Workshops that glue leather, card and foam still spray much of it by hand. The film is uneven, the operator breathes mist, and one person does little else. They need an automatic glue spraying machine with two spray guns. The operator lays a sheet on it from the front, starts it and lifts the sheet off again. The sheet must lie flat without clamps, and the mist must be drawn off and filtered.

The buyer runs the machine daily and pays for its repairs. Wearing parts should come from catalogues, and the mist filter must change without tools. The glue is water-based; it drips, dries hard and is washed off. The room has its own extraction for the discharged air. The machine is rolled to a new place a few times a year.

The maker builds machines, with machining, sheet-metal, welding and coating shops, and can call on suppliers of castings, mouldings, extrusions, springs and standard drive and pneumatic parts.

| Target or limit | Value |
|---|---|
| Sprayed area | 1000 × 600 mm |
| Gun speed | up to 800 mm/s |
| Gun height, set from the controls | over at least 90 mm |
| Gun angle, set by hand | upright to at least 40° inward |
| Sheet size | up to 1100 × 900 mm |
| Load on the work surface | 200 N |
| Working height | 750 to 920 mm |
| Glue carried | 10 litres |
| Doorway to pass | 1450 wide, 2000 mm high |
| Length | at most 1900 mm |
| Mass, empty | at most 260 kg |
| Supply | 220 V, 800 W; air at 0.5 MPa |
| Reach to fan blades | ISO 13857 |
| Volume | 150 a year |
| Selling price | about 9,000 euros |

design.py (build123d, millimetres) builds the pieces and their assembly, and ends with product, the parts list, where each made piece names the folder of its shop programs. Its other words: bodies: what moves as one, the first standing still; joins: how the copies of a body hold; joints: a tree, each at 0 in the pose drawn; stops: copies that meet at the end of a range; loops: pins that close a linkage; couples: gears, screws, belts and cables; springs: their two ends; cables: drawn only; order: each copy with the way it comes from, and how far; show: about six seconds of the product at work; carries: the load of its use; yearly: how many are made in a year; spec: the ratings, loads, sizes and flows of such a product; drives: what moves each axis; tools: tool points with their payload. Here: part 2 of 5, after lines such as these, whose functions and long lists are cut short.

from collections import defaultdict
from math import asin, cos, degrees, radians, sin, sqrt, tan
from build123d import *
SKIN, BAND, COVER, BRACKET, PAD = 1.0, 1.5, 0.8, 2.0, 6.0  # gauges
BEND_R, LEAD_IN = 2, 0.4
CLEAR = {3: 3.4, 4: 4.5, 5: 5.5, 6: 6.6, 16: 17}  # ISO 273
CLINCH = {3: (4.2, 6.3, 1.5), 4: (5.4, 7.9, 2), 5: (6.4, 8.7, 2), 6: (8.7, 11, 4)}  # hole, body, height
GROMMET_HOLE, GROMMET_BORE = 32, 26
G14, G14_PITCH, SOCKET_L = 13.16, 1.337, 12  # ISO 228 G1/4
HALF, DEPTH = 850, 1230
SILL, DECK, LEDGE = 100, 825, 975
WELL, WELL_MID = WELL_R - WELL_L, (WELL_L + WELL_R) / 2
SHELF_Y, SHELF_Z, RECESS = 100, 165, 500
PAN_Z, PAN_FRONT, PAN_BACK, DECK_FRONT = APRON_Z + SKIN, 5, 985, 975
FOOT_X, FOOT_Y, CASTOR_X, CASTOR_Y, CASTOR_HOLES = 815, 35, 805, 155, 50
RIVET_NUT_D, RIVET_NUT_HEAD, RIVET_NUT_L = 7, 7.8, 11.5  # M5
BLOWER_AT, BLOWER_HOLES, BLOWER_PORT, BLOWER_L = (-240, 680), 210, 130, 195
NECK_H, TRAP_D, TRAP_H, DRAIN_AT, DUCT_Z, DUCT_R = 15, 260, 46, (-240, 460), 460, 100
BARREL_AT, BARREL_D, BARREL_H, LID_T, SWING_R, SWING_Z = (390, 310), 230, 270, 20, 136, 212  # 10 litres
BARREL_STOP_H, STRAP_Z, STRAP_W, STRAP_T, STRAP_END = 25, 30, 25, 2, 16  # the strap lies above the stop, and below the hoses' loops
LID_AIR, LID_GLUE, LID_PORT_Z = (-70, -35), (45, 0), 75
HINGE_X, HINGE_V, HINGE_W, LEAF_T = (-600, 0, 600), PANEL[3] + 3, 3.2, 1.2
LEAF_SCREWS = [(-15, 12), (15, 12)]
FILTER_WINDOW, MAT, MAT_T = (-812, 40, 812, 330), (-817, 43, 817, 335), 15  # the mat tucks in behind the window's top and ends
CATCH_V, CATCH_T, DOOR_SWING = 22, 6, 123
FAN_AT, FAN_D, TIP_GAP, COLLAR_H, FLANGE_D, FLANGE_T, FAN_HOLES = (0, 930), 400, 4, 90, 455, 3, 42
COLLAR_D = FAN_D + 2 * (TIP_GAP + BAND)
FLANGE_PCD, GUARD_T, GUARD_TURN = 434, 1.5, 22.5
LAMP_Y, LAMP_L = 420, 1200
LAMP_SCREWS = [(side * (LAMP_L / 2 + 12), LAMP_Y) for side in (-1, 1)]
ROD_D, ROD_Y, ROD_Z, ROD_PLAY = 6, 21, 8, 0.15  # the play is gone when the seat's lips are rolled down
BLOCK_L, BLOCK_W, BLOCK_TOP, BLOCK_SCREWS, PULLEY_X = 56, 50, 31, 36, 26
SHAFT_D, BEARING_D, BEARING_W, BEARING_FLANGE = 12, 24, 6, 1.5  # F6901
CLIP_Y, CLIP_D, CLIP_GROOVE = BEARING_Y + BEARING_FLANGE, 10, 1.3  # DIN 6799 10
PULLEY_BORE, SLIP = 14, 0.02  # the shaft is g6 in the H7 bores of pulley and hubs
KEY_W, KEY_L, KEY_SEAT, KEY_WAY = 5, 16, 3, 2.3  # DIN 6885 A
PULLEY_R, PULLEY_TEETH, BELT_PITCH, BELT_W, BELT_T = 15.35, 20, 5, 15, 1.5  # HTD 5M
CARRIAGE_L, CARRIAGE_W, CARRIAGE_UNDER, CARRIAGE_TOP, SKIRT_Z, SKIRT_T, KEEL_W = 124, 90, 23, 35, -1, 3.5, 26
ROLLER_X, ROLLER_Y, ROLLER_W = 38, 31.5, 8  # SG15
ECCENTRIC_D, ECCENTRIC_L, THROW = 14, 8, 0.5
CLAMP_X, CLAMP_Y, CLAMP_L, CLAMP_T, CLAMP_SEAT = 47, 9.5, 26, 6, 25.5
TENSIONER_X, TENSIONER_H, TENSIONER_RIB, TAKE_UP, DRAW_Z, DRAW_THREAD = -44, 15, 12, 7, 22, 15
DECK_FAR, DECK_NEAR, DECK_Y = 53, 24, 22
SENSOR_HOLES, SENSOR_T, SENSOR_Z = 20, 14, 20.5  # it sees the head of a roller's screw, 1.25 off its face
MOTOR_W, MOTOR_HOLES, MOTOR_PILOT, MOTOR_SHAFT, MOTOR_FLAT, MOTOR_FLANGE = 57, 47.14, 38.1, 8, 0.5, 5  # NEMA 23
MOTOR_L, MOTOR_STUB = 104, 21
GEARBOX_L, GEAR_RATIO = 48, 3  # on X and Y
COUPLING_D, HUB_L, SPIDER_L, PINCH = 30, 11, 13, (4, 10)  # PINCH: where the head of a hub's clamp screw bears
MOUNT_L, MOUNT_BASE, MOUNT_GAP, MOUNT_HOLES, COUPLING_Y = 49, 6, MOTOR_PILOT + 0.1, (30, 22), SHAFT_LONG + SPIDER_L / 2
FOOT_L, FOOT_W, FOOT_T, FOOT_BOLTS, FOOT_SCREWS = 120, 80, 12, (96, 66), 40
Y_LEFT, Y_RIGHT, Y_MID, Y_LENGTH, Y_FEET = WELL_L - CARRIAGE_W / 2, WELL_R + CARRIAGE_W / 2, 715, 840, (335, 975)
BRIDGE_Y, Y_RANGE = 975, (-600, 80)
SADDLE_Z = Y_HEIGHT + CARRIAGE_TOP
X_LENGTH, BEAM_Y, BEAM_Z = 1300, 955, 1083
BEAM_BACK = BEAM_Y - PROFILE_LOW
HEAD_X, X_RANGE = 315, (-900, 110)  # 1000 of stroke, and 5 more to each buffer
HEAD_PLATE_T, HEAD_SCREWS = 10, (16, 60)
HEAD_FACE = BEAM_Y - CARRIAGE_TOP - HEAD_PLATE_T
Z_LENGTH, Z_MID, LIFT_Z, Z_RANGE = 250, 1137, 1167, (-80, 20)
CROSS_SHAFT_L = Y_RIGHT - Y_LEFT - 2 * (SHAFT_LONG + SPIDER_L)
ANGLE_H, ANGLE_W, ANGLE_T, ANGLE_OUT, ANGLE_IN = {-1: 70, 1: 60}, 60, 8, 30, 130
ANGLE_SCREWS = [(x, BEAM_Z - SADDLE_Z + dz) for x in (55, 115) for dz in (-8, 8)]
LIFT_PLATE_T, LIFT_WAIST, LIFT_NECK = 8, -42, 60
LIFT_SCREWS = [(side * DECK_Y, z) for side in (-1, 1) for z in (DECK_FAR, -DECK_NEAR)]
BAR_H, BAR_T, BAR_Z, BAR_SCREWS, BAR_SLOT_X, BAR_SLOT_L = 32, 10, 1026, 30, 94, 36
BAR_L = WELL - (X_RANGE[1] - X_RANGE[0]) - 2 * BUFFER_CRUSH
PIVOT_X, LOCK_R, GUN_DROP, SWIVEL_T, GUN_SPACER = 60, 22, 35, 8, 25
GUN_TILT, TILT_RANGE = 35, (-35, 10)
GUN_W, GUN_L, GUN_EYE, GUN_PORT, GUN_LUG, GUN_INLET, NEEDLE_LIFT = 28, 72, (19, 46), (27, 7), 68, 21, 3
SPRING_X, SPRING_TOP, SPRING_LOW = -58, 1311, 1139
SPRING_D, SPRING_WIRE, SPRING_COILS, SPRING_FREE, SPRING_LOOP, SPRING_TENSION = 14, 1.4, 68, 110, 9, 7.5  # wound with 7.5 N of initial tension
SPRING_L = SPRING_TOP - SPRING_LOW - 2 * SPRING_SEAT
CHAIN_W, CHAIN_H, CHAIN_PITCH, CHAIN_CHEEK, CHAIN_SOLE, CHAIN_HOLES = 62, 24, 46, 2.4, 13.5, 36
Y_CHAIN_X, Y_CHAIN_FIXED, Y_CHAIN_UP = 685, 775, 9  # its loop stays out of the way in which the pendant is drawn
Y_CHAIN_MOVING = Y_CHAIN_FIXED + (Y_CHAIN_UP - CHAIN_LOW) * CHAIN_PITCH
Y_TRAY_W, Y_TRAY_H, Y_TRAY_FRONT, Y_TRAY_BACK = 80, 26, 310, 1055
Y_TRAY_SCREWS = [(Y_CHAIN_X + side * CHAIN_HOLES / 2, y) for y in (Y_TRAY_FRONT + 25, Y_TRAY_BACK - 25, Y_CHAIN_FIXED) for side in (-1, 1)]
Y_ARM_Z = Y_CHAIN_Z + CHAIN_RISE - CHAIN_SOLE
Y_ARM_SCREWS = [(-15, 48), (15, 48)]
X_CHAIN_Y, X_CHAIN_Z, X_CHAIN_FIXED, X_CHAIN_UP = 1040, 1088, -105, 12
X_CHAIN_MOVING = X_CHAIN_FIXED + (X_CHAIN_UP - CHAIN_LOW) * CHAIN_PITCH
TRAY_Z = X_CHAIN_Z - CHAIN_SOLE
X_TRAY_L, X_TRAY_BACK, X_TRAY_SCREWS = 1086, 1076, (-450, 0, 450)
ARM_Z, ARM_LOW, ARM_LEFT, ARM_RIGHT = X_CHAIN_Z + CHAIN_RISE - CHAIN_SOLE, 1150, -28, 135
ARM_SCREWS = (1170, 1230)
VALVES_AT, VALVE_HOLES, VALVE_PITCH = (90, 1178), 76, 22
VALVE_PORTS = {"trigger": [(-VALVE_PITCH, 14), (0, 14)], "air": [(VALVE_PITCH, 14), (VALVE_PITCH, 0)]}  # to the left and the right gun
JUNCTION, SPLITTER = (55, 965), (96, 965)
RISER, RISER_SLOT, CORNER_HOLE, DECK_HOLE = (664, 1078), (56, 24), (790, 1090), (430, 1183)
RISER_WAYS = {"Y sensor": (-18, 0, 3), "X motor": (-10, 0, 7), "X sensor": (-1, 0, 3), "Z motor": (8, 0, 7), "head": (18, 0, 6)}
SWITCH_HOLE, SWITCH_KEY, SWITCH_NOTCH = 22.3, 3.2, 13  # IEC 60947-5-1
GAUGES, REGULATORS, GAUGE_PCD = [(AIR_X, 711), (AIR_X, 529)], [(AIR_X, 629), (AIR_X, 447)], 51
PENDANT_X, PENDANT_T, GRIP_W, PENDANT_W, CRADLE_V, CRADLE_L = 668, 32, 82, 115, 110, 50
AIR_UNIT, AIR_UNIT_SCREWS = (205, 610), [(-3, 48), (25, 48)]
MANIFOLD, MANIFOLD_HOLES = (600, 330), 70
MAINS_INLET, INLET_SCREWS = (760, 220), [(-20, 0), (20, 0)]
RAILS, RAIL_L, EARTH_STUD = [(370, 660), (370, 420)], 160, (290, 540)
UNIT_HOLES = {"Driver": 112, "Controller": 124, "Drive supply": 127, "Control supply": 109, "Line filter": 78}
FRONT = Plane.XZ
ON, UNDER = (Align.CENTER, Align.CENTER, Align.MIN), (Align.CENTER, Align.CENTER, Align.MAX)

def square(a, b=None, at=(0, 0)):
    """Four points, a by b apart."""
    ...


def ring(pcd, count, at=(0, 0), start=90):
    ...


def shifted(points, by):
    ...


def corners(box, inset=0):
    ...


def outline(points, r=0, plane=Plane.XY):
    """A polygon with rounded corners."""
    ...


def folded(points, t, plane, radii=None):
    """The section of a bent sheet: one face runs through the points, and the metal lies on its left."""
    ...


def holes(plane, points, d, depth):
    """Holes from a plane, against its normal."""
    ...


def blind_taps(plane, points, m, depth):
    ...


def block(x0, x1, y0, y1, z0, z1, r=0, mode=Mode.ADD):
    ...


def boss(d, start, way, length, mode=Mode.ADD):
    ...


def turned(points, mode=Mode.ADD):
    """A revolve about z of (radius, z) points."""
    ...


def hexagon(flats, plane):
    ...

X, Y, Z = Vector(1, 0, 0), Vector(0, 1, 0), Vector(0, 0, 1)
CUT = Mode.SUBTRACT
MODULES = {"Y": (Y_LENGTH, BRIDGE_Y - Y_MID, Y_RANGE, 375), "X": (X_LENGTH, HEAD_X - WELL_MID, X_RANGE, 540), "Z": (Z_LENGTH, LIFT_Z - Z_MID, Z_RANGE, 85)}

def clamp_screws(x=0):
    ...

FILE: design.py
def make_eccentric():
    """Turned with a pin spanner, it preloads a roller against its rod."""
    high = ECCENTRIC_L - 0.2
    with BuildPart() as bush:
        Cylinder((ECCENTRIC_D - 0.1) / 2, high, align=ON)
        chamfer(bush.edges().filter_by(GeomType.CIRCLE), 0.3)
        holes(Plane.XY.offset(high), [(-THROW, 0)], 5, high)
        holes(Plane.XY.offset(high), [(0, -4.7), (0, 4.7)], 2, 3)
    return bush.part


def make_motor_mount():
    """Its cheeks take the motor's pilot; its bore centres on the bearing's flange."""
    half, gap = MOTOR_W / 2, MOUNT_GAP / 2
    with BuildPart() as mount:
        block(-half, half, -half, half, 0, MOUNT_L, 1)
        block(-gap, gap, -half, half, MOUNT_BASE, MOUNT_L, mode=CUT)
        holes(Plane.XY.offset(MOUNT_BASE), [(0, 0)], 26.6, MOUNT_BASE)
        holes(Plane.XY.offset(MOUNT_BASE), square(*MOUNT_HOLES), CLEAR[4], MOUNT_BASE)
        blind_taps(Plane.XY.offset(MOUNT_L), square(MOTOR_HOLES), 4, 8.5)
        blind_taps(Plane.XZ.offset(half), [(SPRING_TOP - Z_MID - Z_LENGTH / 2 - PULLEY_X, -SPRING_X - BLOCK_W / 2)], 4, 8)
    return mount.part


def make_module_foot():
    screws = [(-FOOT_SCREWS / 2, 0), (FOOT_SCREWS / 2, 0)]
    top = Plane.XY.offset(FOOT_T)
    with BuildPart() as foot:
        block(-FOOT_L / 2, FOOT_L / 2, -FOOT_W / 2, FOOT_W / 2, 0, FOOT_T, 3)
        holes(top, square(*FOOT_BOLTS), 5, FOOT_T)
        holes(top, screws, CLEAR[5], FOOT_T)
        holes(top, screws, 10, 6)
    return foot.part


# ---------------------------------------------------------------- Bridge and head

def angle_section(side):
    return [(0, 0), (ANGLE_W, 0), (ANGLE_W, ANGLE_T), (ANGLE_T, ANGLE_T), (ANGLE_T, ANGLE_H[side]), (0, ANGLE_H[side])]


def saddle_screws():
    return [(side * DECK_Y, BRIDGE_Y + y - BEAM_BACK) for side in (-1, 1) for y in (DECK_NEAR, DECK_FAR)]


def make_beam_bracket(side):
    with BuildPart() as bracket:
        extrude(outline(angle_section(side), 0, Plane.YZ.offset(side * ANGLE_OUT)), -side * (ANGLE_OUT + ANGLE_IN))
        holes(Plane.XY.offset(ANGLE_T), saddle_screws(), CLEAR[5], ANGLE_T)
        holes(Plane.XY.offset(ANGLE_T), [(x, BRIDGE_Y + y - BEAM_BACK) for y, x in clamp_screws(CLAMP_X)], CLEAR[5], ANGLE_T)  # for a key to the belt clamp
        holes(FRONT, [(-side * x, z) for x, z in ANGLE_SCREWS], CLEAR[5], ANGLE_T)
        if side > 0:
            holes(FRONT, Y_ARM_SCREWS, 5, ANGLE_T)
    return bracket.part


def make_left_beam_bracket():
    return make_beam_bracket(-1)


def make_right_beam_bracket():
    return make_beam_bracket(1)


def make_head_plate():
    top = Plane.XY.offset(HEAD_PLATE_T)
    with BuildPart() as plate:
        block(-CARRIAGE_L / 2, CARRIAGE_L / 2, -CARRIAGE_W / 2, CARRIAGE_W / 2, 0, HEAD_PLATE_T, 3)
        holes(top, square(2 * DECK_FAR, 2 * DECK_Y) + square(*HEAD_SCREWS), CLEAR[5], HEAD_PLATE_T)
        holes(top, square(*HEAD_SCREWS), 10, 6)
        holes(top, clamp_screws(-CLAMP_X) + clamp_screws(-TENSIONER_X), CLEAR[5], HEAD_PLATE_T)  # for a key to the belt clamps
    return plate.part


def make_lift_plate():
    top, wide, neck, low = Plane.XY.offset(LIFT_PLATE_T), CARRIAGE_W / 2, LIFT_NECK / 2, BAR_Z - BAR_H / 2 - LIFT_Z
    right = [(neck, low), (neck, LIFT_WAIST - 12), (wide, LIFT_WAIST), (wide, CARRIAGE_L / 2)]
    with BuildPart() as plate:
        extrude(outline(right + [(-x, y) for x, y in right[::-1]], 7), LIFT_PLATE_T)
        holes(top, LIFT_SCREWS, CLEAR[5], LIFT_PLATE_T)
        holes(top, LIFT_SCREWS, 10, 3)
        holes(top, [(side * BAR_SCREWS / 2, BAR_Z - LIFT_Z) for side in (-1, 1)], 5, LIFT_PLATE_T)
        blind_taps(Plane((-wide, SPRING_LOW - LIFT_Z, LIFT_PLATE_T / 2), z_dir=-X), [(0, 0)], 4, 8)
    return plate.part


def make_gun_bar():
    top = Plane.XY.offset(BAR_T)
    with BuildPart() as bar:
        with BuildSketch():
            RectangleRounded(BAR_L, BAR_H, 2)
            with GridLocations(2 * BAR_SLOT_X, 0, 2, 1):
                SlotOverall(BAR_SLOT_L, 7, mode=CUT)
        extrude(amount=BAR_T)
        for side in (-1, 1):
            holes(top, [(side * BAR_SCREWS / 2, 0)], CLEAR[5], BAR_T)
            holes(top, [(side * PIVOT_X, 0)], 6, BAR_T)
            holes(top, [(side * (PIVOT_X - LOCK_R), 0)], 5, BAR_T)
    return bar.part


def make_swivel_plate():
    """The ends of its arc slot limit the gun's tilt."""
    top = Plane.XY.offset(SWIVEL_T / 2)
    with BuildPart() as plate:
        extrude(outline([(-10, -GUN_DROP - 10), (14, -GUN_DROP - 10), (31, -14), (31, 20), (-10, 20)], 5), SWIVEL_T / 2, both=True)
        with BuildSketch():
            with BuildLine(mode=Mode.PRIVATE):
                path = CenterArc((0, 0), LOCK_R, 0.6 - TILT_RANGE[1], TILT_RANGE[1] - TILT_RANGE[0] - 1.2)
            SlotArc(path, CLEAR[5])
        extrude(amount=SWIVEL_T / 2, both=True, mode=CUT)
        holes(top, [(0, 0)], 8, SWIVEL_T)
        holes(top, [(0, -GUN_DROP)], 6, SWIVEL_T)
    return plate.part


def make_balance_spring():
    """0.29 N/mm: it pulls 18 N at the top of the stroke, 24 N as drawn and 47 N at the bottom."""
    with BuildPart() as spring:
        turned(corners((SPRING_D / 2 - SPRING_WIRE, 0, SPRING_D / 2, SPRING_L)))
    return spring.part


def make_y_chain_tray():
    x0, x1, top = Y_CHAIN_X - Y_TRAY_W / 2, Y_CHAIN_X + Y_TRAY_W / 2, LEDGE + Y_TRAY_H
    with BuildPart() as tray:
        extrude(folded([(x0, top), (x0, LEDGE), (x1, LEDGE), (x1, top)], SKIN, FRONT.offset(-Y_TRAY_FRONT)), Y_TRAY_BACK - Y_TRAY_FRONT, Y)
        holes(Plane.XY.offset(LEDGE + SKIN), Y_TRAY_SCREWS, CLEAR[4], SKIN)
    return tray.part


def y_chain_screws():
    return [(Y_CHAIN_X + side * CHAIN_HOLES / 2, Y_CHAIN_MOVING) for side in (-1, 1)]


def x_chain_screws(x):
    return [(x, X_CHAIN_Y + side * CHAIN_HOLES / 2) for side in (-1, 1)]


def make_y_chain_arm():
    y = BEAM_BACK + ANGLE_T
    with BuildPart() as arm:
        extrude(folded([(Y_CHAIN_MOVING + 12, Y_ARM_Z), (y, Y_ARM_Z), (y, SADDLE_Z + 36)], BRACKET, Plane.YZ.offset(Y_RIGHT - ANGLE_OUT)), 155, X)
        holes(FRONT.offset(-y), shifted(Y_ARM_SCREWS, (Y_RIGHT, SADDLE_Z)), CLEAR[5], BRACKET)
        holes(Plane.XY.offset(Y_ARM_Z), y_chain_screws(), CLINCH[4][0], BRACKET)
    return arm.part


def make_x_chain_tray():
    floor = TRAY_Z - BAND
    with BuildPart() as tray:
        extrude(folded([(BEAM_BACK, BEAM_Z + 18), (BEAM_BACK, floor), (X_TRAY_BACK, floor), (X_TRAY_BACK, floor + 11)], BAND, Plane.YZ.offset(WELL_MID)), X_TRAY_L / 2, both=True)
        holes(FRONT.offset(-BEAM_BACK), [(WELL_MID + x, BEAM_Z + 8) for x in X_TRAY_SCREWS], CLEAR[5], BAND)
        holes(Plane.XY.offset(floor + BAND), x_chain_screws(X_CHAIN_FIXED), CLINCH[4][0], BAND)
    return tray.part


def valve_screws():
    return [(HEAD_X + VALVES_AT[0] + side * VALVE_HOLES / 2, VALVES_AT[1]) for side in (-1, 1)]


def make_valve_arm():
    """Carries the valves, the glue's Y-piece and the moving end of the X chain."""
    with BuildPart() as arm:
        extrude(folded([(X_TRAY_BACK, ARM_Z), (HEAD_FACE, ARM_Z), (HEAD_FACE, ARM_LOW)], BRACKET, Plane.YZ.offset(HEAD_X + ARM_LEFT)), ARM_RIGHT - ARM_LEFT, X)
        holes(FRONT.offset(-HEAD_FACE), [(HEAD_X, z) for z in ARM_SCREWS], CLEAR[5], BRACKET)
        holes(FRONT.offset(-HEAD_FACE), valve_screws(), CLINCH[4][0], BRACKET)
        holes(Plane.XY.offset(ARM_Z), x_chain_screws(X_CHAIN_MOVING) + shifted([JUNCTION, SPLITTER], (HEAD_X, 0)), CLINCH[4][0], BRACKET)
    return arm.part


# ---------------------------------------------------------------- Standard parts

def shank(m, length):
    turned([(0, 0), (m / 2, 0), (m / 2, 0.4 - length), (m / 2 - 0.4, -length), (0, -length)])


def make_cap_screw(m, length):
    head, key = {3: (5.5, 2.5), 4: (7, 3), 5: (8.5, 4), 6: (10, 5)}[m]
    with BuildPart() as screw:
        turned([(0, 0), (head / 2, 0), (head / 2, 0.9 * m), (head / 2 - 0.1 * m, m), (0, m)])
        shank(m, length)
        extrude(hexagon(key, Plane.XY.offset(m)), -0.55 * m, mode=CUT)
    return screw.part


def make_button_screw(m, length):
    head, high, key = {3: (5.7, 1.65, 2), 4: (7.6, 2.2, 2.5), 5: (9.5, 2.75, 3), 6: (10.5, 3.3, 4)}[m]
    with BuildPart() as screw:
        with BuildSketch(Plane.XZ):
            with BuildLine():
                Polyline((0.2 * head, high), (0, high), (0, 0), (head / 2, 0), (head / 2, 0.15 * high))
                RadiusArc((head / 2, 0.15 * high), (0.2 * head, high), -0.8 * head)
            make_face()
        revolve(axis=Axis.Z)
        shank(m, length)
        extrude(hexagon(key, Plane.XY.offset(high)), -0.6 * high, mode=CUT)
    return screw.part


def make_countersunk_screw(m, length):
    with BuildPart() as screw:
        turned([(0, 0), (1.12 * m, 0), (m / 2, -0.62 * m), (0, -0.62 * m)])
        shank(m, length)
        extrude(hexagon(3, Plane.XY), -2.2, mode=CUT)
    return screw.part


def make_shoulder_screw():  # ISO 7379
    with BuildPart() as screw:
        turned([(0, 5.5), (6, 5.5), (6.5, 5), (6.5, 0), (3.98, 0), (3.98, -SWIVEL_T - 0.1), (0, -SWIVEL_T - 0.1)])
        shank(6, SWIVEL_T + 9.5)
        extrude(hexagon(4, Plane.XY.offset(5.5)), -3.3, mode=CUT)
    return screw.part


def make_set_screw(m, length):
    with BuildPart() as screw:
        shank(m, length)
        extrude(hexagon(m / 2, Plane.XY), -2.3, mode=CUT)
    return screw.part


def make_nut(m, flats, high):
    with BuildPart() as nut:
        extrude(hexagon(flats, Plane.XY), high)
        turned([(m / 2, 0), (flats / 2 - 0.1, 0), (0.6 * flats, 0.07 * flats), (0.6 * flats, high - 0.07 * flats), (flats / 2 - 0.1, high), (m / 2, high)], Mode.INTERSECT)
    return nut.part


def make_sleeve(bore, d, high):
    with BuildPart() as sleeve:
        turned(corners((bore / 2, 0, d / 2, high)))
    return sleeve.part


def make_clinch_nut(m):
    hole, body, high = CLINCH[m]
    with BuildPart() as nut:
        turned([(m / 2, -0.9), (hole / 2, -0.9), (hole / 2, 0), (body / 2, 0), (body / 2, high), (m / 2, high)])
    return nut.part


def make_e_clip():
    with BuildPart() as clip:
        turned(corners((CLIP_D / 2, 0, 10, 1.2)))
        block(0, 10, -4.25, 4.25, 0, 1.2, mode=CUT)
    return clip.part


def make_rivet_nut():
    r, head = RIVET_NUT_D / 2, RIVET_NUT_HEAD / 2
    with BuildPart() as nut:
        turned([(2.5, 0), (head, 0), (r, r - head), (r, -RIVET_NUT_L), (2.5, -RIVET_NUT_L)])
    return nut.part


def make_key():
    with BuildPart() as key:
        with BuildSketch():
            SlotOverall(KEY_L, KEY_W)
        extrude(amount=KEY_W)
    return key.part


def make_grommet(t, ways=((0, 0, GROMMET_BORE),)):
    hole = GROMMET_HOLE / 2
    with BuildPart() as grommet:
        turned([(0, 2), (hole + 2, 2), (hole + 2, 0), (hole, 0), (hole, -t), (hole + 1, -t), (hole, -t - 2), (0, -t - 2)])
        for x, y, d in ways:
            holes(Plane.XY.offset(2), [(x, y)], d, t + 4)
    return grommet.part


def make_riser_grommet():
    long, wide = RISER_SLOT
    with BuildPart() as grommet:
        for grow, z, high in ((4, 0, 2), (0, -BAND, BAND), (2, -BAND - 2, 2)):
            with BuildSketch(Plane.XY.offset(z)):
                SlotOverall(long + grow, wide + grow)
            extrude(amount=high)
        for x, y, d in RISER_WAYS.values():
            holes(Plane.XY.offset(2), [(x, y)], d, BAND + 4)
    return grommet.part


def make_gland():
    with BuildPart() as gland:
        turned([(0, -8), (8, -8), (8, 0), (7.6, 0), (7.6, 5.5), (10.6, 5.5), (10.6, 19), (7.6, 25), (0, 25)])
        extrude(hexagon(19, Plane.XY), 3.5)
        boss(9, (0, 0, -8), Z, 33, CUT)
    return gland.part


def make_stud(m, length):
    with BuildPart() as stud:
        turned([(0, 0), (m / 2, 0), (m / 2, length - 0.4), (m / 2 - 0.4, length), (0, length)])
    return stud.part


def make_nylon_nut():  # ISO 10511 M4
    with BuildPart() as nut:
        extrude(hexagon(7, Plane.XY), 3.2)
        turned([(0, 3.2), (3.3, 3.2), (2.8, 5), (0, 5)])
        boss(4, (0, 0, 0), Z, 5, CUT)
    return nut.part


def make_thumb_screw():  # DIN 653 M4 x 6
    with BuildPart() as screw:
        fluted(16, 0, 3.5, 16)
        shank(4, 6)
    return screw.part


def make_o_ring(bore, cord):
    with BuildPart() as seal:
        Torus((bore + cord) / 2, cord / 2)
    return seal.part


def make_toothed_washer():
    with BuildPart() as washer:
        fluted(8, 0, 0.5, 10)
        holes(Plane.XY.offset(0.5), [(0, 0)], 4.3, 0.5)
    return washer.part


def make_mains_inlet():  # IEC 60320 C14
    with BuildPart() as inlet:
        block(-25, 25, -11, 11, 0, 3, 6)
        block(-13.5, 13.5, -9.5, 9.5, -18, 0, 2)
        extrude(outline([(-12.2, -8.2), (12.2, -8.2), (12.2, 3), (7, 8.2), (-7, 8.2), (-12.2, 3)], 1, Plane.XY.offset(3)), -17, mode=CUT)
        for x, y, tip in ((-7, -2, -2), (7, -2, -2), (0, 2, 1)):
            block(x - 1, x + 1, y - 2, y + 2, -18, tip)
        holes(Plane.XY.offset(3), INLET_SCREWS, CLEAR[3], 3)
    return inlet.part


def make_levelling_foot():
    with BuildPart() as foot:
        turned([(0, 8), (40, 8), (40, 14), (34, 20), (14, 27), (8, 27), (8, 135), (0, 135)])
        extrude(hexagon(19, Plane.XY.offset(27)), 12)
    return foot.part


def make_foot_sole():
    with BuildPart() as sole:
        Cylinder(38, 8, align=ON)
        fillet(sole.edges().sort_by(Axis.Z)[0], 2)
    return sole.part


WHEEL_D, WHEEL_AT = 70, (32, 37)  # trail and axle height: the feet lift the wheels 2 off the floor


def make_castor_fork():
    x, z = WHEEL_AT
    with BuildPart() as fork:
        extrude(outline([(-24, 84), (-20, 66), (x - 8, z - 10), (x + 12, z - 6), (x + 8, 84)], 5, Plane.XZ), 19, both=True)
        block(-30, 70, -16, 16, 0, 81, mode=CUT)
        boss(54, (0, 0, 84), Z, 7)
        boss(44, (0, 0, 91), Z, 6)
        block(-34, 34, -34, 34, SILL - 3, SILL, 6)
        holes(Plane.XY.offset(SILL), square(CASTOR_HOLES), CLEAR[6], 3)
        boss(10, (x, -19.5, z), Y, 39)
        extrude(folded([(x, 81.5), (x + 28, 81.5), (x + 42, 70), (x + 58, 73)], 2, Plane.XZ), 14, both=True)  # brake pedal
    return fork.part


def make_castor_wheel():
    with BuildPart() as wheel:
        Cylinder(WHEEL_D / 2, 30)
        fillet(wheel.edges().filter_by(GeomType.CIRCLE), 6)
        for z in (-15, 11):
            turned(corners((10, z, 23, z + 4)), CUT)
        Cylinder(5, 30, mode=CUT)
    return wheel.part


# ---------------------------------------------------------------- Bought drive parts

def make_rod(d, length):
    with BuildPart() as rod:
        boss(d, (-length / 2, 0, 0), X, length)
        chamfer(rod.edges().filter_by(GeomType.CIRCLE), 1)
    return rod.part


def make_cross_shaft():
    with BuildPart() as shaft:
        boss(SHAFT_D, (-CROSS_SHAFT_L / 2, 0, 0), X, CROSS_SHAFT_L)
    return shaft.part


def make_roller():
    with BuildPart() as roller:
        turned(corners((2.5, -ROLLER_W / 2, 8.5, ROLLER_W / 2)))
        Torus(ROLLER_Y - ROD_Y, ROD_D / 2 + 0.03, mode=CUT)
        for z in (-ROLLER_W / 2, ROLLER_W / 2 - 0.4):
            turned(corners((4.8, z, 7, z + 0.4)), CUT)
    return roller.part


def make_bearing_outer():
    seat = BEARING_FLANGE - BEARING_W
    with BuildPart() as outer:
        turned([(8.05, seat), (BEARING_D / 2 - 0.3, seat), (BEARING_D / 2, seat + 0.3), (BEARING_D / 2, 0), (13.25, 0), (13.25, BEARING_FLANGE), (10.6, BEARING_FLANGE), (10.6, 1), (8.05, 1)])
    return outer.part


def make_bearing_inner():
    with BuildPart() as inner:
        turned(corners((SHAFT_D / 2, BEARING_FLANGE - BEARING_W, 8, BEARING_FLANGE)))
    return inner.part


def make_pulley():
    with BuildPart() as pulley:
        with BuildSketch():
            Circle(PULLEY_R)
            with PolarLocations(PULLEY_R - 0.6, PULLEY_TEETH):
                Circle(1.55, mode=CUT)
        extrude(amount=8.5, both=True)
        for side in (-1, 1):
            boss(35, (0, 0, side * 8.5), Z * side, 1.5)
        Cylinder(PULLEY_BORE / 2, 20, mode=CUT)
        block(-KEY_W / 2, KEY_W / 2, 0, PULLEY_BORE / 2 + KEY_WAY, -10, 10, mode=CUT)
        boss(4, (0, 0, 0), -X, 20, CUT)
    return pulley.part


def make_belt(axis):
    span = MODULES[axis][0] + 2 * PULLEY_X
    with BuildPart() as belt:
        with BuildSketch(Plane.XZ):
            SlotCenterToCenter(span, 2 * (PULLEY_R + BELT_T))
            SlotCenterToCenter(span, 2 * PULLEY_R, mode=CUT)
        extrude(amount=BELT_W / 2, both=True)
    return belt.part


HUB_SCREW = Pos(*PINCH, (SPIDER_L + HUB_L) / 2) * Rot(Y=90)


def jaws(plane, start):
    with BuildSketch(plane) as sketch:
        with PolarLocations(0, 2, start):
            Polygon((8.5, -2.5), (16, -6), (16, 6), (8.5, 2.5), align=None)
        Circle(COUPLING_D / 2, mode=Mode.INTERSECT)
    return sketch.sketch


def make_coupling_hub(bore):
    """A slit hub that one screw clamps on its shaft."""
    low, r = SPIDER_L / 2, COUPLING_D / 2
    with BuildPart() as hub:
        turned(corners((bore / 2, low, r, low + HUB_L)))
        chamfer(hub.edges().filter_by(GeomType.CIRCLE).group_by(SortBy.RADIUS)[0], LEAD_IN)
        extrude(jaws(Plane.XY.offset(low), 0), 1 - SPIDER_L)
        block(-0.5, 0.5, 0, r, low, low + HUB_L, mode=CUT)
        boss(7.5, HUB_SCREW.position, X, r, CUT)
        boss(CLEAR[4], HUB_SCREW.position, -X, PINCH[0], CUT)
        boss(4, HUB_SCREW.position, -X, COUPLING_D, CUT)
    return hub.part


def make_coupling_spider():
    with BuildPart() as spider:
        turned(corners((6.5, -SPIDER_L / 2, COUPLING_D / 2, SPIDER_L / 2)))
        for start in (0, 90):
            extrude(jaws(Plane.XY, start), SPIDER_L / 2, both=True, mode=CUT)
    return spider.part


def make_motor(length):
    """Case with stator, end shields and encoder cap; the flange is z = 0."""
    half = MOTOR_W / 2
    with BuildPart() as motor:
        block(-half, half, -half, half, 0, MOTOR_FLANGE, 4)
        for z0, z1, wide in ((MOTOR_FLANGE, 14, MOTOR_W), (14, length - 34, MOTOR_W - 1), (length - 34, length - 22, MOTOR_W), (length - 22, length, MOTOR_W - 1)):
            with BuildSketch(Plane.XY.offset(z0)):
                Rectangle(wide, wide)
                with GridLocations(MOTOR_W, MOTOR_W, 2, 2):
                    RectangleRounded(20, 20, 5, mode=CUT)
            extrude(amount=z1 - z0)
        boss(MOTOR_PILOT, (0, 0, 0), -Z, 1.6)
        boss(14, (0, 27, length - 11), Y, 9)  # keyed socket for power and encoder
        holes(Plane.XY.offset(MOTOR_FLANGE), square(MOTOR_HOLES), CLEAR[4], MOTOR_FLANGE)
        boss(MOTOR_SHAFT + 0.1, (0, 0, -2), Z, length - 6, CUT)
        boss(30.4, (0, 0, 13.9), Z, length - 47.8, CUT)
        boss(28, (0, 0, length - 17), Z, 5, CUT)
    return motor.part


def make_rotor(length):
    with BuildPart() as rotor:
        boss(MOTOR_SHAFT, (0, 0, -MOTOR_STUB), Z, length + 11)
        block(-4, 4, -MOTOR_SHAFT, MOTOR_FLAT - MOTOR_SHAFT / 2, -MOTOR_STUB, -6, mode=CUT)
        boss(30, (0, 0, 14), Z, length - 48)
        boss(25, (0, 0, length - 15), Z, 1)  # encoder disc
    return rotor.part


def make_gearbox():
    """A NEMA 23 face at each end; the motor's screws pass through it. The output face is z = 0."""
    half, top = MOTOR_W / 2, Plane.XY.offset(GEARBOX_L)
    with BuildPart() as case:
        block(-half, half, -half, half, 0, GEARBOX_L, 4)
        boss(MOTOR_PILOT, (0, 0, 0), -Z, 1.6)
        holes(top, square(MOTOR_HOLES), CLEAR[4], GEARBOX_L)
        holes(top, [(0, 0)], MOUNT_GAP, GEARBOX_L - 17.9)
        boss(SHAFT_D + 0.05, (0, 0, -2), Z, GEARBOX_L, CUT)
    return case.part


def make_gearbox_output():
    with BuildPart() as carrier:
        boss(SHAFT_D, (0, 0, 18), -Z, 18 + MOTOR_STUB)
        boss(36, (0, 0, 18), Z, 6)
    return carrier.part


def make_gearbox_input():
    """The sun's sleeve, with a D bore for the motor's shaft."""
    with BuildPart() as sun:
        boss(16, (0, 0, -7), -Z, 16.9)
        boss(MOTOR_SHAFT, (0, 0, 0), -Z, MOTOR_STUB, CUT)
        block(-4, 4, -5, MOTOR_FLAT - MOTOR_SHAFT / 2, -MOTOR_STUB, -7)
    return sun.part


def make_buffer(d, length):
    with BuildPart() as buffer:
        Cylinder(d / 2, length, align=ON)
        shank(3, 6)
    return buffer.part


def make_home_sensor():
    with BuildPart() as sensor:
        block(-15, 15, -SENSOR_Z, 3.5, 0, SENSOR_T, 1.5)
        holes(Plane.XY.offset(SENSOR_T), [(-SENSOR_HOLES / 2, 0), (SENSOR_HOLES / 2, 0)], CLEAR[3], SENSOR_T)
    return sensor.part


def make_spring_post():
    with BuildPart() as post:
        extrude(hexagon(7, Plane.XY), 3)
        turned([(0, 3), (2, 3), (2, 21), (3.5, 21), (3.5, 23), (0, 23)])
        shank(4, 6)
    return post.part


def chain_cheeks(x0, x1, face):
    with BuildSketch(Plane.XZ.offset(face), Plane.XZ.offset(CHAIN_CHEEK - face)) as cheeks, Locations(((x0 + x1) / 2, 0)):
        SlotOverall(x1 - x0, CHAIN_H)
    return cheeks.sketch


def make_chain_link(eyes=True, pins=True):
    """Eyes at x = 0, pins a pitch further on; an end bracket has a sole in place of one of them."""
    half, r, mid = CHAIN_W / 2, CHAIN_H / 2, CHAIN_PITCH / 2
    bore = half - 2 * CHAIN_CHEEK - 0.2
    with BuildPart() as link:
        block(r + 0.5, CHAIN_PITCH - r - 0.5, -half, half, -r, r)
        block(0, CHAIN_PITCH, -bore, bore, 3 - r, r - 3, mode=CUT)
        if eyes:
            extrude(chain_cheeks(-r, mid + 8, half), -CHAIN_CHEEK)
            holes(Plane.XZ.offset(half), [(0, 0)], 8.2, CHAIN_W)
        if pins:
            extrude(chain_cheeks(mid - 8, CHAIN_PITCH + r, bore + CHAIN_CHEEK), -CHAIN_CHEEK)
            for side in (-1, 1):
                boss(8, (CHAIN_PITCH, side * bore, 0), Y * side, half - bore)
        if not (eyes and pins):
            x, z = (CHAIN_PITCH, CHAIN_SOLE - 3) if eyes else (0, -CHAIN_SOLE)
            block(min(x - 9, mid), max(x + 9, mid), -half, half, z, z + 3)
            holes(Plane.XY.offset(z + 3), [(x, side * CHAIN_HOLES / 2) for side in (-1, 1)], CLEAR[4], 3)
    return link.part


# ---------------------------------------------------------------- Spray gun: the nozzle points to -z

def make_gun_body():
    half, (port_x, port_y) = GUN_W / 2, GUN_PORT
    with BuildPart() as body:
        block(-half, half, -half, half, 0, GUN_L, 4)
        block(0, 34, -half, half, 35, GUN_LUG, 3)
        turned([(0, 0), (11, 0), (11, 8), (5, 8), (5, 16), (3, 16), (3, 30), (1.55, 30), (1.55, 52), (9, 52), (9, GUN_L), (0, GUN_L)], CUT)
        holes(Plane.XZ.offset(half), [GUN_EYE], CLEAR[6], GUN_W)
        boss(5, (0, 0, GUN_INLET), X, half, CUT)  # glue
        boss(10, (half, 0, GUN_INLET), -X, 6, CUT)
        for y, z, reach in ((-port_y, 54, port_x - 2), (port_y, 39, port_x + 5)):  # trigger air, atomising air
            boss(5, (port_x, y, GUN_LUG), -Z, 5, CUT)
            boss(3, (port_x, y, GUN_LUG), -Z, GUN_LUG - z + 2, CUT)
            boss(2.5, (port_x, y, z), -X, reach, CUT)
        boss(3, (-5, port_y, 8), Z, 33, CUT)
        boss(2, (-half, port_y, 39), X, 9, CUT)
    return body.part


def make_gun_nozzle():
    with BuildPart() as nozzle:
        turned([(0.6, -20), (1.25, -20), (6, -8), (6, 8), (5, 8), (5, 16), (2.5, 16), (2.5, -11), (0.6, -17)])
    return nozzle.part


def make_air_cap():
    with BuildPart() as cap:
        turned([(2.2, -19.5), (11, -19.5), (11, -15), (14, -14), (14, 0), (11, 0), (11, 5), (10, 5), (10, -11)])
        for y in (-10, 6):
            block(-3, 3, y, y + 4, -25, -19.5, 1)
    return cap.part


def make_gun_needle():
    """Needle and piston."""
    with BuildPart() as needle:
        turned([(0, -19), (0.3, -19), (0.6, -17), (1.5, -11), (1.5, 56), (8.9, 56), (8.9, 57.8), (7.5, 57.8), (7.5, 60.2), (8.9, 60.2), (8.9, 62), (2.5, 62), (2.5, 78), (0, 78)])
    return needle.part


def make_gun_cap():
    with BuildPart() as cap:
        turned([(7, 68), (9, 68), (9, GUN_L), (13, GUN_L), (13, 88), (11, 90), (3, 90), (3, 84), (7, 84)])
        boss(1.5, (0, 0, 82), -X, 14, CUT)  # vent
    return cap.part


def fluted(d, z, high, count):
    """A knob's grip."""
    with BuildSketch(Plane.XY.offset(z)) as grip:
        Circle(d / 2)
        with PolarLocations(0.53 * d, count):
            Circle(0.07 * d, mode=CUT)
    extrude(grip.sketch, high)


def make_flow_knob():
    with BuildPart() as knob:
        boss(6, (0, 0, 78 + NEEDLE_LIFT), Z, 12)
        fluted(24, 92, 9, 16)
    return knob.part


def make_fan_knob():
    with BuildPart() as knob:
        boss(2, (0, 0, 0), -Z, 7)
        boss(7, (0, 0, 0), Z, 1)
        fluted(12, 1, 5.5, 12)
    return knob.part


def make_air_fitting():
    with BuildPart() as fitting:
        turned([(1.25, -4), (2.5, -4), (2.5, 0), (4.5, 0), (4.5, 13), (3.5, 13), (3.5, 14), (5, 14), (5, 16), (1.25, 16)])
    return fitting.part


def make_glue_nipple():
    with BuildPart() as nipple:
        boss(10, (0, 0, -6), Z, 26)
        extrude(hexagon(14, Plane.XY.offset(4)), 12)
        boss(5, (0, 0, -6), Z, 26, CUT)
    return nipple.part


def make_elbow(reach, outlet, stem=0):
    """A push-in elbow: up z by reach, then out along x; with a stem it passes through a wall."""
    with BuildPart() as elbow:
        turned([(0, 0), (10 if stem else 8.5, 0), (10 if stem else 8.5, 8), (7.5, 9), (7.5, reach + 5), (5, reach + 7.5), (0, reach + 7.5)])
        boss(13, (0, 0, reach - 2), X, outlet)
        boss(15, (outlet - 3, 0, reach - 2), X, 3)
        if stem:
            boss(16, (0, 0, 0), -Z, stem)
        boss(6, (0, 0, -stem), Z, reach + stem + 2, CUT)
        boss(5, (0, 0, reach - 2), X, outlet, CUT)
    return elbow.part


def make_valve_block():
    """A trigger valve for each gun, and one with an inlet of its own for the atomising air of both."""
    with BuildPart() as valves:
        block(-43, 43, -12, 12, 0, 12, 2)
        for x in (-VALVE_PITCH, 0, VALVE_PITCH):
            block(x - 9, x + 9, -16, 26, 12, 36, 1.5)
        for x, y in VALVE_PORTS["trigger"] + VALVE_PORTS["air"]:
            boss(10, (x, y, 36), Z, 10)
        holes(Plane.XY.offset(12), [(side * VALVE_HOLES / 2, 0) for side in (-1, 1)], CLEAR[4], 12)
    return valves.part


def make_valve_inlet():
    with BuildPart() as fitting:
        extrude(hexagon(10, Plane.XY), 8)
        boss(10, (0, 0, 8), Z, 6)
        boss(4, (0, 0, 0), Z, 14, CUT)
    return fitting.part


def make_valve_coil():
    with BuildPart() as coil:
        block(-10, 10, 26, 56, 12, 36, 2)
        boss(11, (0, 56, 24), Y, 8)
    return coil.part


def make_junction_box():
    with BuildPart() as box:
        block(-12, 12, -22, 22, 0, 14, 3)
        holes(Plane.XY.offset(14), [(0, 0)], CLEAR[4], 14)
    return box.part


def make_y_piece():
    with BuildPart() as piece:
        extrude(outline([(-13, -22), (13, -22), (13, 2), (7, 10), (7, 22), (-7, 22), (-7, 10), (-13, 2)], 2), 14)
        holes(Plane.XY.offset(14), [(0, 0)], CLEAR[4], 14)
    return piece.part


# ---------------------------------------------------------------- Air, glue and extraction

def make_gauge():
    with BuildPart() as gauge:
        turned([(0, -38), (5, -38), (5, -24), (20, -24), (20, 0), (30, 0), (30, 1.5), (22, 1.5), (21.5, 6), (19, 6), (19, 3), (0, 3)])
        holes(Plane.XY.offset(1.5), ring(GAUGE_PCD, 3), CLEAR[3], 1.5)
        boss(2, (0, 0, 3), -Z, 4, CUT)
    return gauge.part


def make_dial():
    with BuildPart() as dial:
        turned(corners((1.2, 0, 19, 1)))
        with BuildSketch(Plane.XY.offset(1)), PolarLocations(15.5, 11, -45, 297):
            Rectangle(4, 0.8)
        extrude(amount=-0.3, mode=CUT)
    return dial.part


def make_pointer():
    with BuildPart() as pointer:
        extrude(outline([(5, -3), (-10, 11), (-11, 10), (3, -5)]), 0.6)
        Cylinder(2.5, 1.2, align=ON)
        boss(2, (0, 0, 0), -Z, 5)
    return pointer.part


def make_regulator():
    """z = 0 is the panel's inner face."""
    with BuildPart() as regulator:
        block(-20, 20, -20, 20, -42, 0, 4)
        boss(30, (0, 0, 0), Z, 12)
        fluted(27, 12, 36, 12)
        for way in (Y, -Y):
            boss(13, way * 20 - Z * 28, way, 10)
        boss(10, (0, 0, -42), -Z, 8)
    return regulator.part


def make_regulator_nut():
    with BuildPart() as nut:
        fluted(39, 0, 9, 12)
        Cylinder(15, 9, align=ON, mode=CUT)
    return nut.part


AIR_AXIS, AIR_PITCH = 36, 25  # the air unit's pipe stands 36 off the wall, with a bowl 25 to each side of its middle


def make_air_unit():
    """Filter-regulator and lubricator on their bracket: x along the pipe, y up, z off the wall."""
    with BuildPart() as unit:
        block(-45, 45, -16, 16, AIR_AXIS - 20, AIR_AXIS + 20, 4)
        block(-12, 34, 0, 56, 0, 2, 3)
        block(-12, 34, 0, 14, 2, AIR_AXIS - 20)
        boss(16, (AIR_PITCH, 16, AIR_AXIS), Y, 20)
        boss(15, (45, 0, AIR_AXIS), X, 18)
        boss(15, (-45, 0, AIR_AXIS), -X, 12)
        boss(42, (-AIR_PITCH, 0, AIR_AXIS + 20), Z, 20)
        boss(38, (-AIR_PITCH, 0, AIR_AXIS + 37), Z, 3, CUT)
        holes(Plane.XY.offset(2), AIR_UNIT_SCREWS, CLEAR[4], 2)
    return unit.part


def make_air_unit_knob():
    with BuildPart() as knob:
        turned([(0, 0), (19, 0), (19, 14), (15, 26), (0, 26)])
        fluted(30, 26, 34, 12)
    return knob.part


def make_air_bowl():
    with BuildPart() as bowl:
        turned([(14, 0), (16, 0), (16, 44), (12, 54), (4, 58), (4, 68), (0, 68), (0, 56), (11, 52), (14, 43)])
    return bowl.part


def make_slide_valve():
    with BuildPart() as valve:
        turned([(3, 0), (13, 0), (13, 6), (11.5, 8), (11.5, 26), (13, 28), (13, 34), (3, 34)])
    return valve.part


def make_air_plug():
    with BuildPart() as plug:
        turned([(0, 0), (6, 0), (6, 26), (4.5, 28), (6, 31), (5, 42), (0, 42)])
        extrude(hexagon(15, Plane.XY), 14)
        Cylinder(3, 42, align=ON, mode=CUT)
    return plug.part


def make_air_manifold():
    with BuildPart() as manifold:
        block(-15, 15, -42, 42, 0, 24, 2)
        boss(26, (0, 0, 24), Z, 36)  # pressure switch
        holes(Plane.XY.offset(24), [(0, side * MANIFOLD_HOLES / 2) for side in (-1, 1)], CLEAR[4], 24)
    return manifold.part

def make_dump_valve():
    """On the manifold's inlet: without current it shuts off the supply, and vents the barrel and all lines"""
    with BuildPart() as valve:
        block(-15, 15, -80, -42, 0, 24, 2)
        block(-11, 11, -76, -48, 24, 60, 2)  # coil
        boss(12, (15, -61, 12), X, 20)  # silencer
    return valve.part


LUGS = [Rot(Z=45 + 90 * k) for k in range(4)]


def forks(points):
    """A pair of cheeks of that outline for each of the barrel's four swing bolts."""
    for turn in LUGS:
        for y in (-14, 6):
            extrude(outline(points, plane=Plane(turn * Plane.XZ.offset(y).location)), 8)


def make_barrel():
    r = BARREL_D / 2
    with BuildPart() as barrel:
        Cylinder(r, BARREL_H, align=ON)
        fillet(barrel.edges().sort_by(Axis.Z)[0], 14)
        forks([(r - 4, SWING_Z - 26), (SWING_R + 8, SWING_Z - 22), (SWING_R + 22, SWING_Z + 20), (r - 4, SWING_Z + 20)])
        for turn in LUGS:
            with Locations(turn * Pos(SWING_R, 0, SWING_Z) * Rot(X=90)):
                Cylinder(5, 34)
        turned([(0, 3), (r - 14, 3), (r - 2, 14), (r - 2, BARREL_H), (0, BARREL_H)], CUT)
    return barrel.part


def make_swing_bolt():
    """Eye bolt and ring nut."""
    grip = BARREL_H + LID_T - SWING_Z
    with BuildPart() as bolt:
        boss(22, (0, -6, 0), Y, 12)
        boss(10, (0, 0, 0), Z, grip)
        turned([(0, grip), (12, grip), (9, grip + 12), (0, grip + 12)])
        with Locations(Plane((0, 0, grip + 25), z_dir=Y)):
            Torus(14, 4)
        boss(10, (0, -6, 0), Y, 12, CUT)
    return bolt.part


def make_barrel_lid():
    r = BARREL_D / 2
    with BuildPart() as lid:
        turned([(0, 26), (70, 22), (r - 8, 0), (r + 3, 0), (r + 3, 12), (72, 30), (0, 34)])
        forks([(r - 16, 8), (r + 1, 2), (r + 1, -8), (SWING_R + 28, -8), (SWING_R + 28, LID_T), (r - 16, LID_T)])
        for at in (LID_AIR, LID_GLUE):  # push-in ports
            boss(18, (*at, 22), Z, LID_PORT_Z - 22)
        boss(18, (0, 55, 26), Z, 32)  # safety valve
        boss(10, (*LID_GLUE, 24), -Z, BARREL_H)  # dip tube
        boss(24, (*LID_GLUE, 10 - BARREL_H), Z, 25)  # strainer
        holes(Plane.XY.offset(LID_PORT_Z), [LID_AIR, LID_GLUE], 4, BARREL_H + LID_PORT_Z)
    return lid.part


def make_barrel_strap():
    """It runs round the barrel's front, where its buckle is, to an eyelet plate at each end."""
    r, wall = BARREL_D / 2, RECESS - BARREL_AT[1]
    tab = r + STRAP_END + 10
    with BuildPart() as strap:
        with BuildSketch(), Locations((0, wall)):
            SlotCenterToCenter(2 * wall, 2 * (r + STRAP_T), rotation=90)
            SlotCenterToCenter(2 * wall, 2 * r, rotation=90, mode=CUT)
        extrude(amount=STRAP_W)
        block(-tab, tab, wall, 3 * wall, 0, STRAP_W, mode=CUT)
        for x in (-tab, r):
            block(x, x + tab - r, wall - STRAP_T, wall, 0, STRAP_W)
        block(-16, 16, -r - 12, -r - 0.5, 0, STRAP_W)  # buckle
        holes(FRONT.offset(STRAP_T - wall), [(side * (r + STRAP_END), STRAP_W / 2) for side in (-1, 1)], CLEAR[4], STRAP_T)
    return strap.part


def make_vent_knob():
    """The lever of the lid's air cock."""
    with BuildPart() as knob:
        fluted(20, 0, 8, 8)
        block(-4, 4, 0, 34, 3, 8, 2)
    return knob.part


def make_fan_motor():
    with BuildPart() as motor:
        turned([(0, 0), (45, 0), (45, 14), (40, 14), (40, 66), (0, 66)])
        blind_taps(Plane((0, 0, 0), X, -Z), square(FAN_HOLES), 5, 10)
        holes(Plane.XY.offset(66), [(0, 0)], 12.1, 45)
    return motor.part


def make_fan_impeller():
    with BuildPart() as impeller:
        with Locations(*[Rot(Z=72 * k) * Pos(122, 0, 48) * Rot(X=25) for k in range(5)]):
            Box(168, 90, 1.5)
        Cylinder(FAN_D / 2, 80, align=ON, mode=Mode.INTERSECT)
        boss(120, (0, 0, 20), Z, 54)
        boss(82, (0, 0, 20), Z, 46.1, CUT)
        boss(12, (0, 0, 24), Z, 44)
    return impeller.part


def make_fan_guard():
    rim = COLLAR_D / 2 - BAND
    with BuildPart() as guard:
        with BuildSketch():
            for k in range(14):
                Circle(rim - 10 * k)
                Circle(rim - 10 * k - 2, mode=CUT)  # 8 mm gaps, 20 from the impeller: ISO 13857
            Circle(rim - 140)
            for angle in (0, 90):
                Rectangle(FLANGE_PCD + 10, 10, rotation=GUARD_TURN + angle)
        extrude(amount=GUARD_T)
        holes(Plane.XY.offset(GUARD_T), ring(FLANGE_PCD, 4, start=GUARD_TURN), CLEAR[4], GUARD_T)
    return guard.part


def make_blower():
    """In-line centrifugal blower, hung by its inlet flange."""
    with BuildPart() as blower:
        block(-118, 118, -118, 118, -2, 0, 8)
        holes(Plane.XY, [(0, 0)], 126, 2)
        holes(Plane.XY, square(BLOWER_HOLES), CLEAR[5], 2)
        turned([(63, -2), (65, -2), (65, -20), (120, -30), (120, -130), (65, -175), (65, -195), (63, -195), (63, -174), (118, -129), (118, -32), (63, -22)])
        block(-118.5, 118.5, -8, 8, -125, -121)
        boss(80, (0, 0, -125), Z, 35)
        holes(Plane.XY.offset(-90), [(0, 0)], 10.1, 28)
        block(-25, 25, 118.5, 150, -110, -50, 4)  # terminal box
        for x in range(-50, 51, 10):  # finger guard
            block(x - 1, x + 1, -sqrt(64 ** 2 - x ** 2), sqrt(64 ** 2 - x ** 2), -194, -192)
    return blower.part


def make_blower_wheel():
    with BuildPart() as wheel:
        boss(10, (0, 0, -116), Z, 28)
        boss(30, (0, 0, -89.9), Z, 4)
        boss(190, (0, 0, -86), Z, 2)
        with BuildSketch(Plane.XY.offset(-84)), PolarLocations(72, 7):
            Rectangle(50, 2, rotation=50)
        extrude(amount=44)
    return wheel.part


def make_suction_filter():
    """It is pushed over the blower's neck, and the suction holds it down"""
    r, neck = TRAP_D / 2, BLOWER_PORT / 2 + SKIN
    with BuildPart() as element:
        turned([(neck, 0), (r, 0), (r, TRAP_H), (0, TRAP_H), (0, TRAP_H - 2), (r - 25, TRAP_H - 2), (r - 25, 6), (neck, 6)])
    return element.part


def make_blower_duct():
    top, r = PAN_Z - BLOWER_L + 15, BLOWER_PORT / 2
    with BuildPart() as duct:
        with BuildLine(Plane.YZ):
            FilletPolyline((0, top), (0, DUCT_Z), (DEPTH - BLOWER_AT[1] + 20, DUCT_Z), radius=DUCT_R)
        with BuildSketch(Plane.XY.offset(top)):
            Circle(r + 0.5)
            Circle(r, mode=CUT)
        sweep()
        turned(corners((r + 0.2, top - 12, r + 1.5, top - 3)))  # worm-drive clip
    return duct.part


def make_drain_cock():  # G1/4
    with BuildPart() as cock:
        boss(G14, (0, 0, -9), Z, 55)
        extrude(hexagon(20, Plane.XY), 28)
        boss(8, (0, 0, 14), Y, 18)
        block(-14, 14, 14, 20, 10, 18)
        boss(8, (0, 0, -9), Z, 18, CUT)
        boss(8, (0, 0, 19), Z, 27, CUT)
    return cock.part


def make_filter_pad():
    with BuildPart() as pad:
        extrude(outline(corners(MAT), 3), -MAT_T)
    return pad.part


def make_hinge_leaf():
    """The fixed leaf, with the outer knuckles and the pin."""
    with BuildPart() as leaf:
        block(-25, 25, 3.3, 20, 0, LEAF_T)
        for x in (-25, 10.2):
            block(x, x + 14.8, 0, 4, 0, LEAF_T)
            boss(6, (x, 0, HINGE_W), X, 14.8)
        boss(3, (-25, 0, HINGE_W), X, 50)
        holes(Plane.XY.offset(LEAF_T), LEAF_SCREWS, CLEAR[4], LEAF_T)
    return leaf.part


def make_hinge_flap():
    with BuildPart() as flap:
        block(-25, 25, -22, -3.3, COVER, COVER + LEAF_T)
        block(-10, 10, -4, 0, COVER, COVER + LEAF_T)
        boss(6, (-10, 0, HINGE_W), X, 20)
        boss(3.1, (-10, 0, HINGE_W), X, 20, CUT)
    return flap.part


def make_catch():
    """It turns on a round foot as high as the door is thick; ramps lead it onto the door."""
    with BuildPart() as catch:
        block(-9, 9, -20, 40, COVER, CATCH_T, 5)
        chamfer(catch.edges().group_by(Axis.Z)[0], 2)
        boss(14, (0, 0, 0), Z, COVER)
        boss(10, (0, 24, CATCH_T), Z, 14)
        holes(Plane.XY.offset(CATCH_T), [(0, 0)], 4.2, CATCH_T)
    return catch.part


# ---------------------------------------------------------------- Electrics

def make_lamp():
    with BuildPart() as lamp:
        extrude(outline(corners((-16, 0, 16, 36)), 10, Plane.YZ), LAMP_L / 2, both=True)
        block(-LAMP_L / 2 - 22, LAMP_L / 2 + 22, -10, 10, 0, 2)
        holes(Plane.XY.offset(2), [(x, 0) for x, _ in LAMP_SCREWS], CLEAR[4], 2)
    return lamp.part


SWITCH_BACK = 45


def switch_key():
    block(0.1 - SWITCH_KEY / 2, SWITCH_KEY / 2 - 0.1, 10, SWITCH_NOTCH - 0.3, -1.2, 0)


def make_switch_body():
    with BuildPart() as body:
        turned([(0, -SWITCH_BACK), (10, -SWITCH_BACK), (10, -18), (11, -18), (11, 0), (15, 0), (15, 9), (14, 11), (12, 11), (12, 6), (0, 6)])
        switch_key()
    return body.part


def make_button_cap(high):
    with BuildPart() as cap:
        boss(24, (0, 0, 6), Z, high)
        fillet(cap.edges().sort_by(Axis.Z)[-1], high / 3)
    return cap.part


def make_selector_knob():
    with BuildPart() as knob:
        boss(24, (0, 0, 6), Z, 7)
        block(-3.5, 3.5, -14, 14, 13, 26, 2)
    return knob.part


def make_stop_body():
    with BuildPart() as body:
        turned([(0, -SWITCH_BACK), (10, -SWITCH_BACK), (10, -18), (11, -18), (11, 0), (30, 0), (30, 1.5), (15, 1.5), (15, 12), (0, 12)])
        switch_key()
    return body.part


def make_stop_mushroom():
    with BuildPart() as mushroom:
        turned([(0, 12), (11, 12), (11, 19), (20, 21), (20, 33), (0, 33)])
        fillet(mushroom.edges().filter_by(GeomType.CIRCLE).sort_by(Axis.Z)[-1], 5)
    return mushroom.part


def make_isolator_plate():
    with BuildPart() as plate:
        block(-37.5, 37.5, -37.5, 37.5, 0, 10, 7)
        boss(68, (0, 0, 10), Z, 14)
        boss(62.4, (0, 0, 10), Z, 14, CUT)
        for x, y in ring(56, 12)[9:]:  # for padlocks
            boss(7, (x, y, 17), (x, y, 0), 8, CUT)
        boss(22, (0, 0, 0), -Z, 14)
        switch_key()
    return plate.part


def make_isolator_knob():
    with BuildPart() as knob:
        turned([(0, 10), (31, 10), (31, 24), (28, 26), (0, 26)])
        block(-7, 7, -29, 29, 26, 44, 5)
    return knob.part


def make_isolator_switch():
    with BuildPart() as switch:
        block(-26, 26, -26, 26, 0, 66, 5)
        boss(22, (0, 0, 0), Z, 15, CUT)
    return switch.part


PLUG_END, PENDANT_LOW, PENDANT_NECK, PENDANT_TOP = -6, 34, CRADLE_V + CRADLE_L / 2, 235
SCREEN = (-35.5, 35.5, 168, 220)


def keys():
    with BuildSketch(Plane.XY.offset(PENDANT_T - 2)) as sketch:
        with Locations((0, 93)), GridLocations(15, 13.5, 4, 7):
            RectangleRounded(12, 10.5, 2)
        with Locations((0, 152)), GridLocations(23, 0, 3, 1):
            RectangleRounded(14, 11, 2)
    return sketch.sketch


def make_pendant_case():
    right = [(GRIP_W / 2, PENDANT_LOW), (GRIP_W / 2, PENDANT_NECK), (PENDANT_W / 2, PENDANT_NECK + 24), (PENDANT_W / 2, PENDANT_TOP)]
    with BuildPart() as case:
        extrude(outline(right + [(-x, y) for x, y in right[::-1]], 10), PENDANT_T)
        fillet(case.edges().group_by(Axis.Z)[-1] + case.edges().group_by(Axis.Z)[0], 4)
        block(-27, 27, PENDANT_LOW, PENDANT_NECK, 0, 3, mode=CUT)
        block(*SCREEN, PENDANT_T - 3, PENDANT_T, mode=CUT)
        block(-32, 32, 45, 160, PENDANT_T - 3, PENDANT_T - 2, mode=CUT)
        extrude(keys(), 2, mode=CUT)
    return case.part


def make_pendant_keypad():
    with BuildPart() as keypad:
        block(-32, 32, 45, 160, PENDANT_T - 3, PENDANT_T - 2)
        extrude(keys(), 3)
    return keypad.part


def make_pendant_screen():
    with BuildPart() as screen:
        block(*SCREEN, PENDANT_T - 3, PENDANT_T - 1)
    return screen.part


def make_pendant_handle():
    with BuildPart() as handle:
        extrude(folded([(32, PENDANT_TOP), (32, PENDANT_TOP + 24), (-32, PENDANT_TOP + 24), (-32, PENDANT_TOP)], 7, Plane.XY.offset(12), [6, 6]), 9, Z)
    return handle.part


def make_pendant_plug():
    with BuildPart() as plug:
        extrude(outline([(-18, PENDANT_LOW), (-18, 14), (-6, 6), (-5, PLUG_END), (5, PLUG_END), (6, 6), (18, 14), (18, PENDANT_LOW)], 1, Plane.XY.offset(9)), 15)
        for x in (-13, 13):
            boss(6, (x, 16, 16.5), -Y, 16)
    return plug.part


def make_unit(name, wide, high, deep):
    """A cased unit on two lugs, with a terminal strip across its front and slots for its cooling air."""
    reach = UNIT_HOLES[name] / 2
    with BuildPart() as unit:
        block(-wide / 2, wide / 2, -high / 2, high / 2, 0, deep, 2)
        block(-12, 12, -reach - 5, reach + 5, 0, 2, 3)
        holes(Plane.XY.offset(2), [(0, -reach), (0, reach)], CLEAR[4], 2)
        block(3 - wide / 2, wide / 2 - 3, -8, 8, deep, deep + 10)
        for y in (-26, -20, -14, 11, 17, 23):
            block(6 - wide / 2, wide / 2 - 6, y, y + 3, deep - 2, deep, mode=CUT)
    return unit.part


def make_din_rail():  # EN 60715, 35 x 7.5
    with BuildPart() as rail:
        extrude(folded([(-17.5, 6.5), (-13.5, 6.5), (-13.5, 0), (13.5, 0), (13.5, 6.5), (17.5, 6.5)], 1, Plane.YZ, [0.5] * 4), RAIL_L / 2, both=True)
        holes(Plane.XY.offset(1), [(side * (RAIL_L / 2 - 10), 0) for side in (-1, 1)], CLEAR[4], 1)
    return rail.part
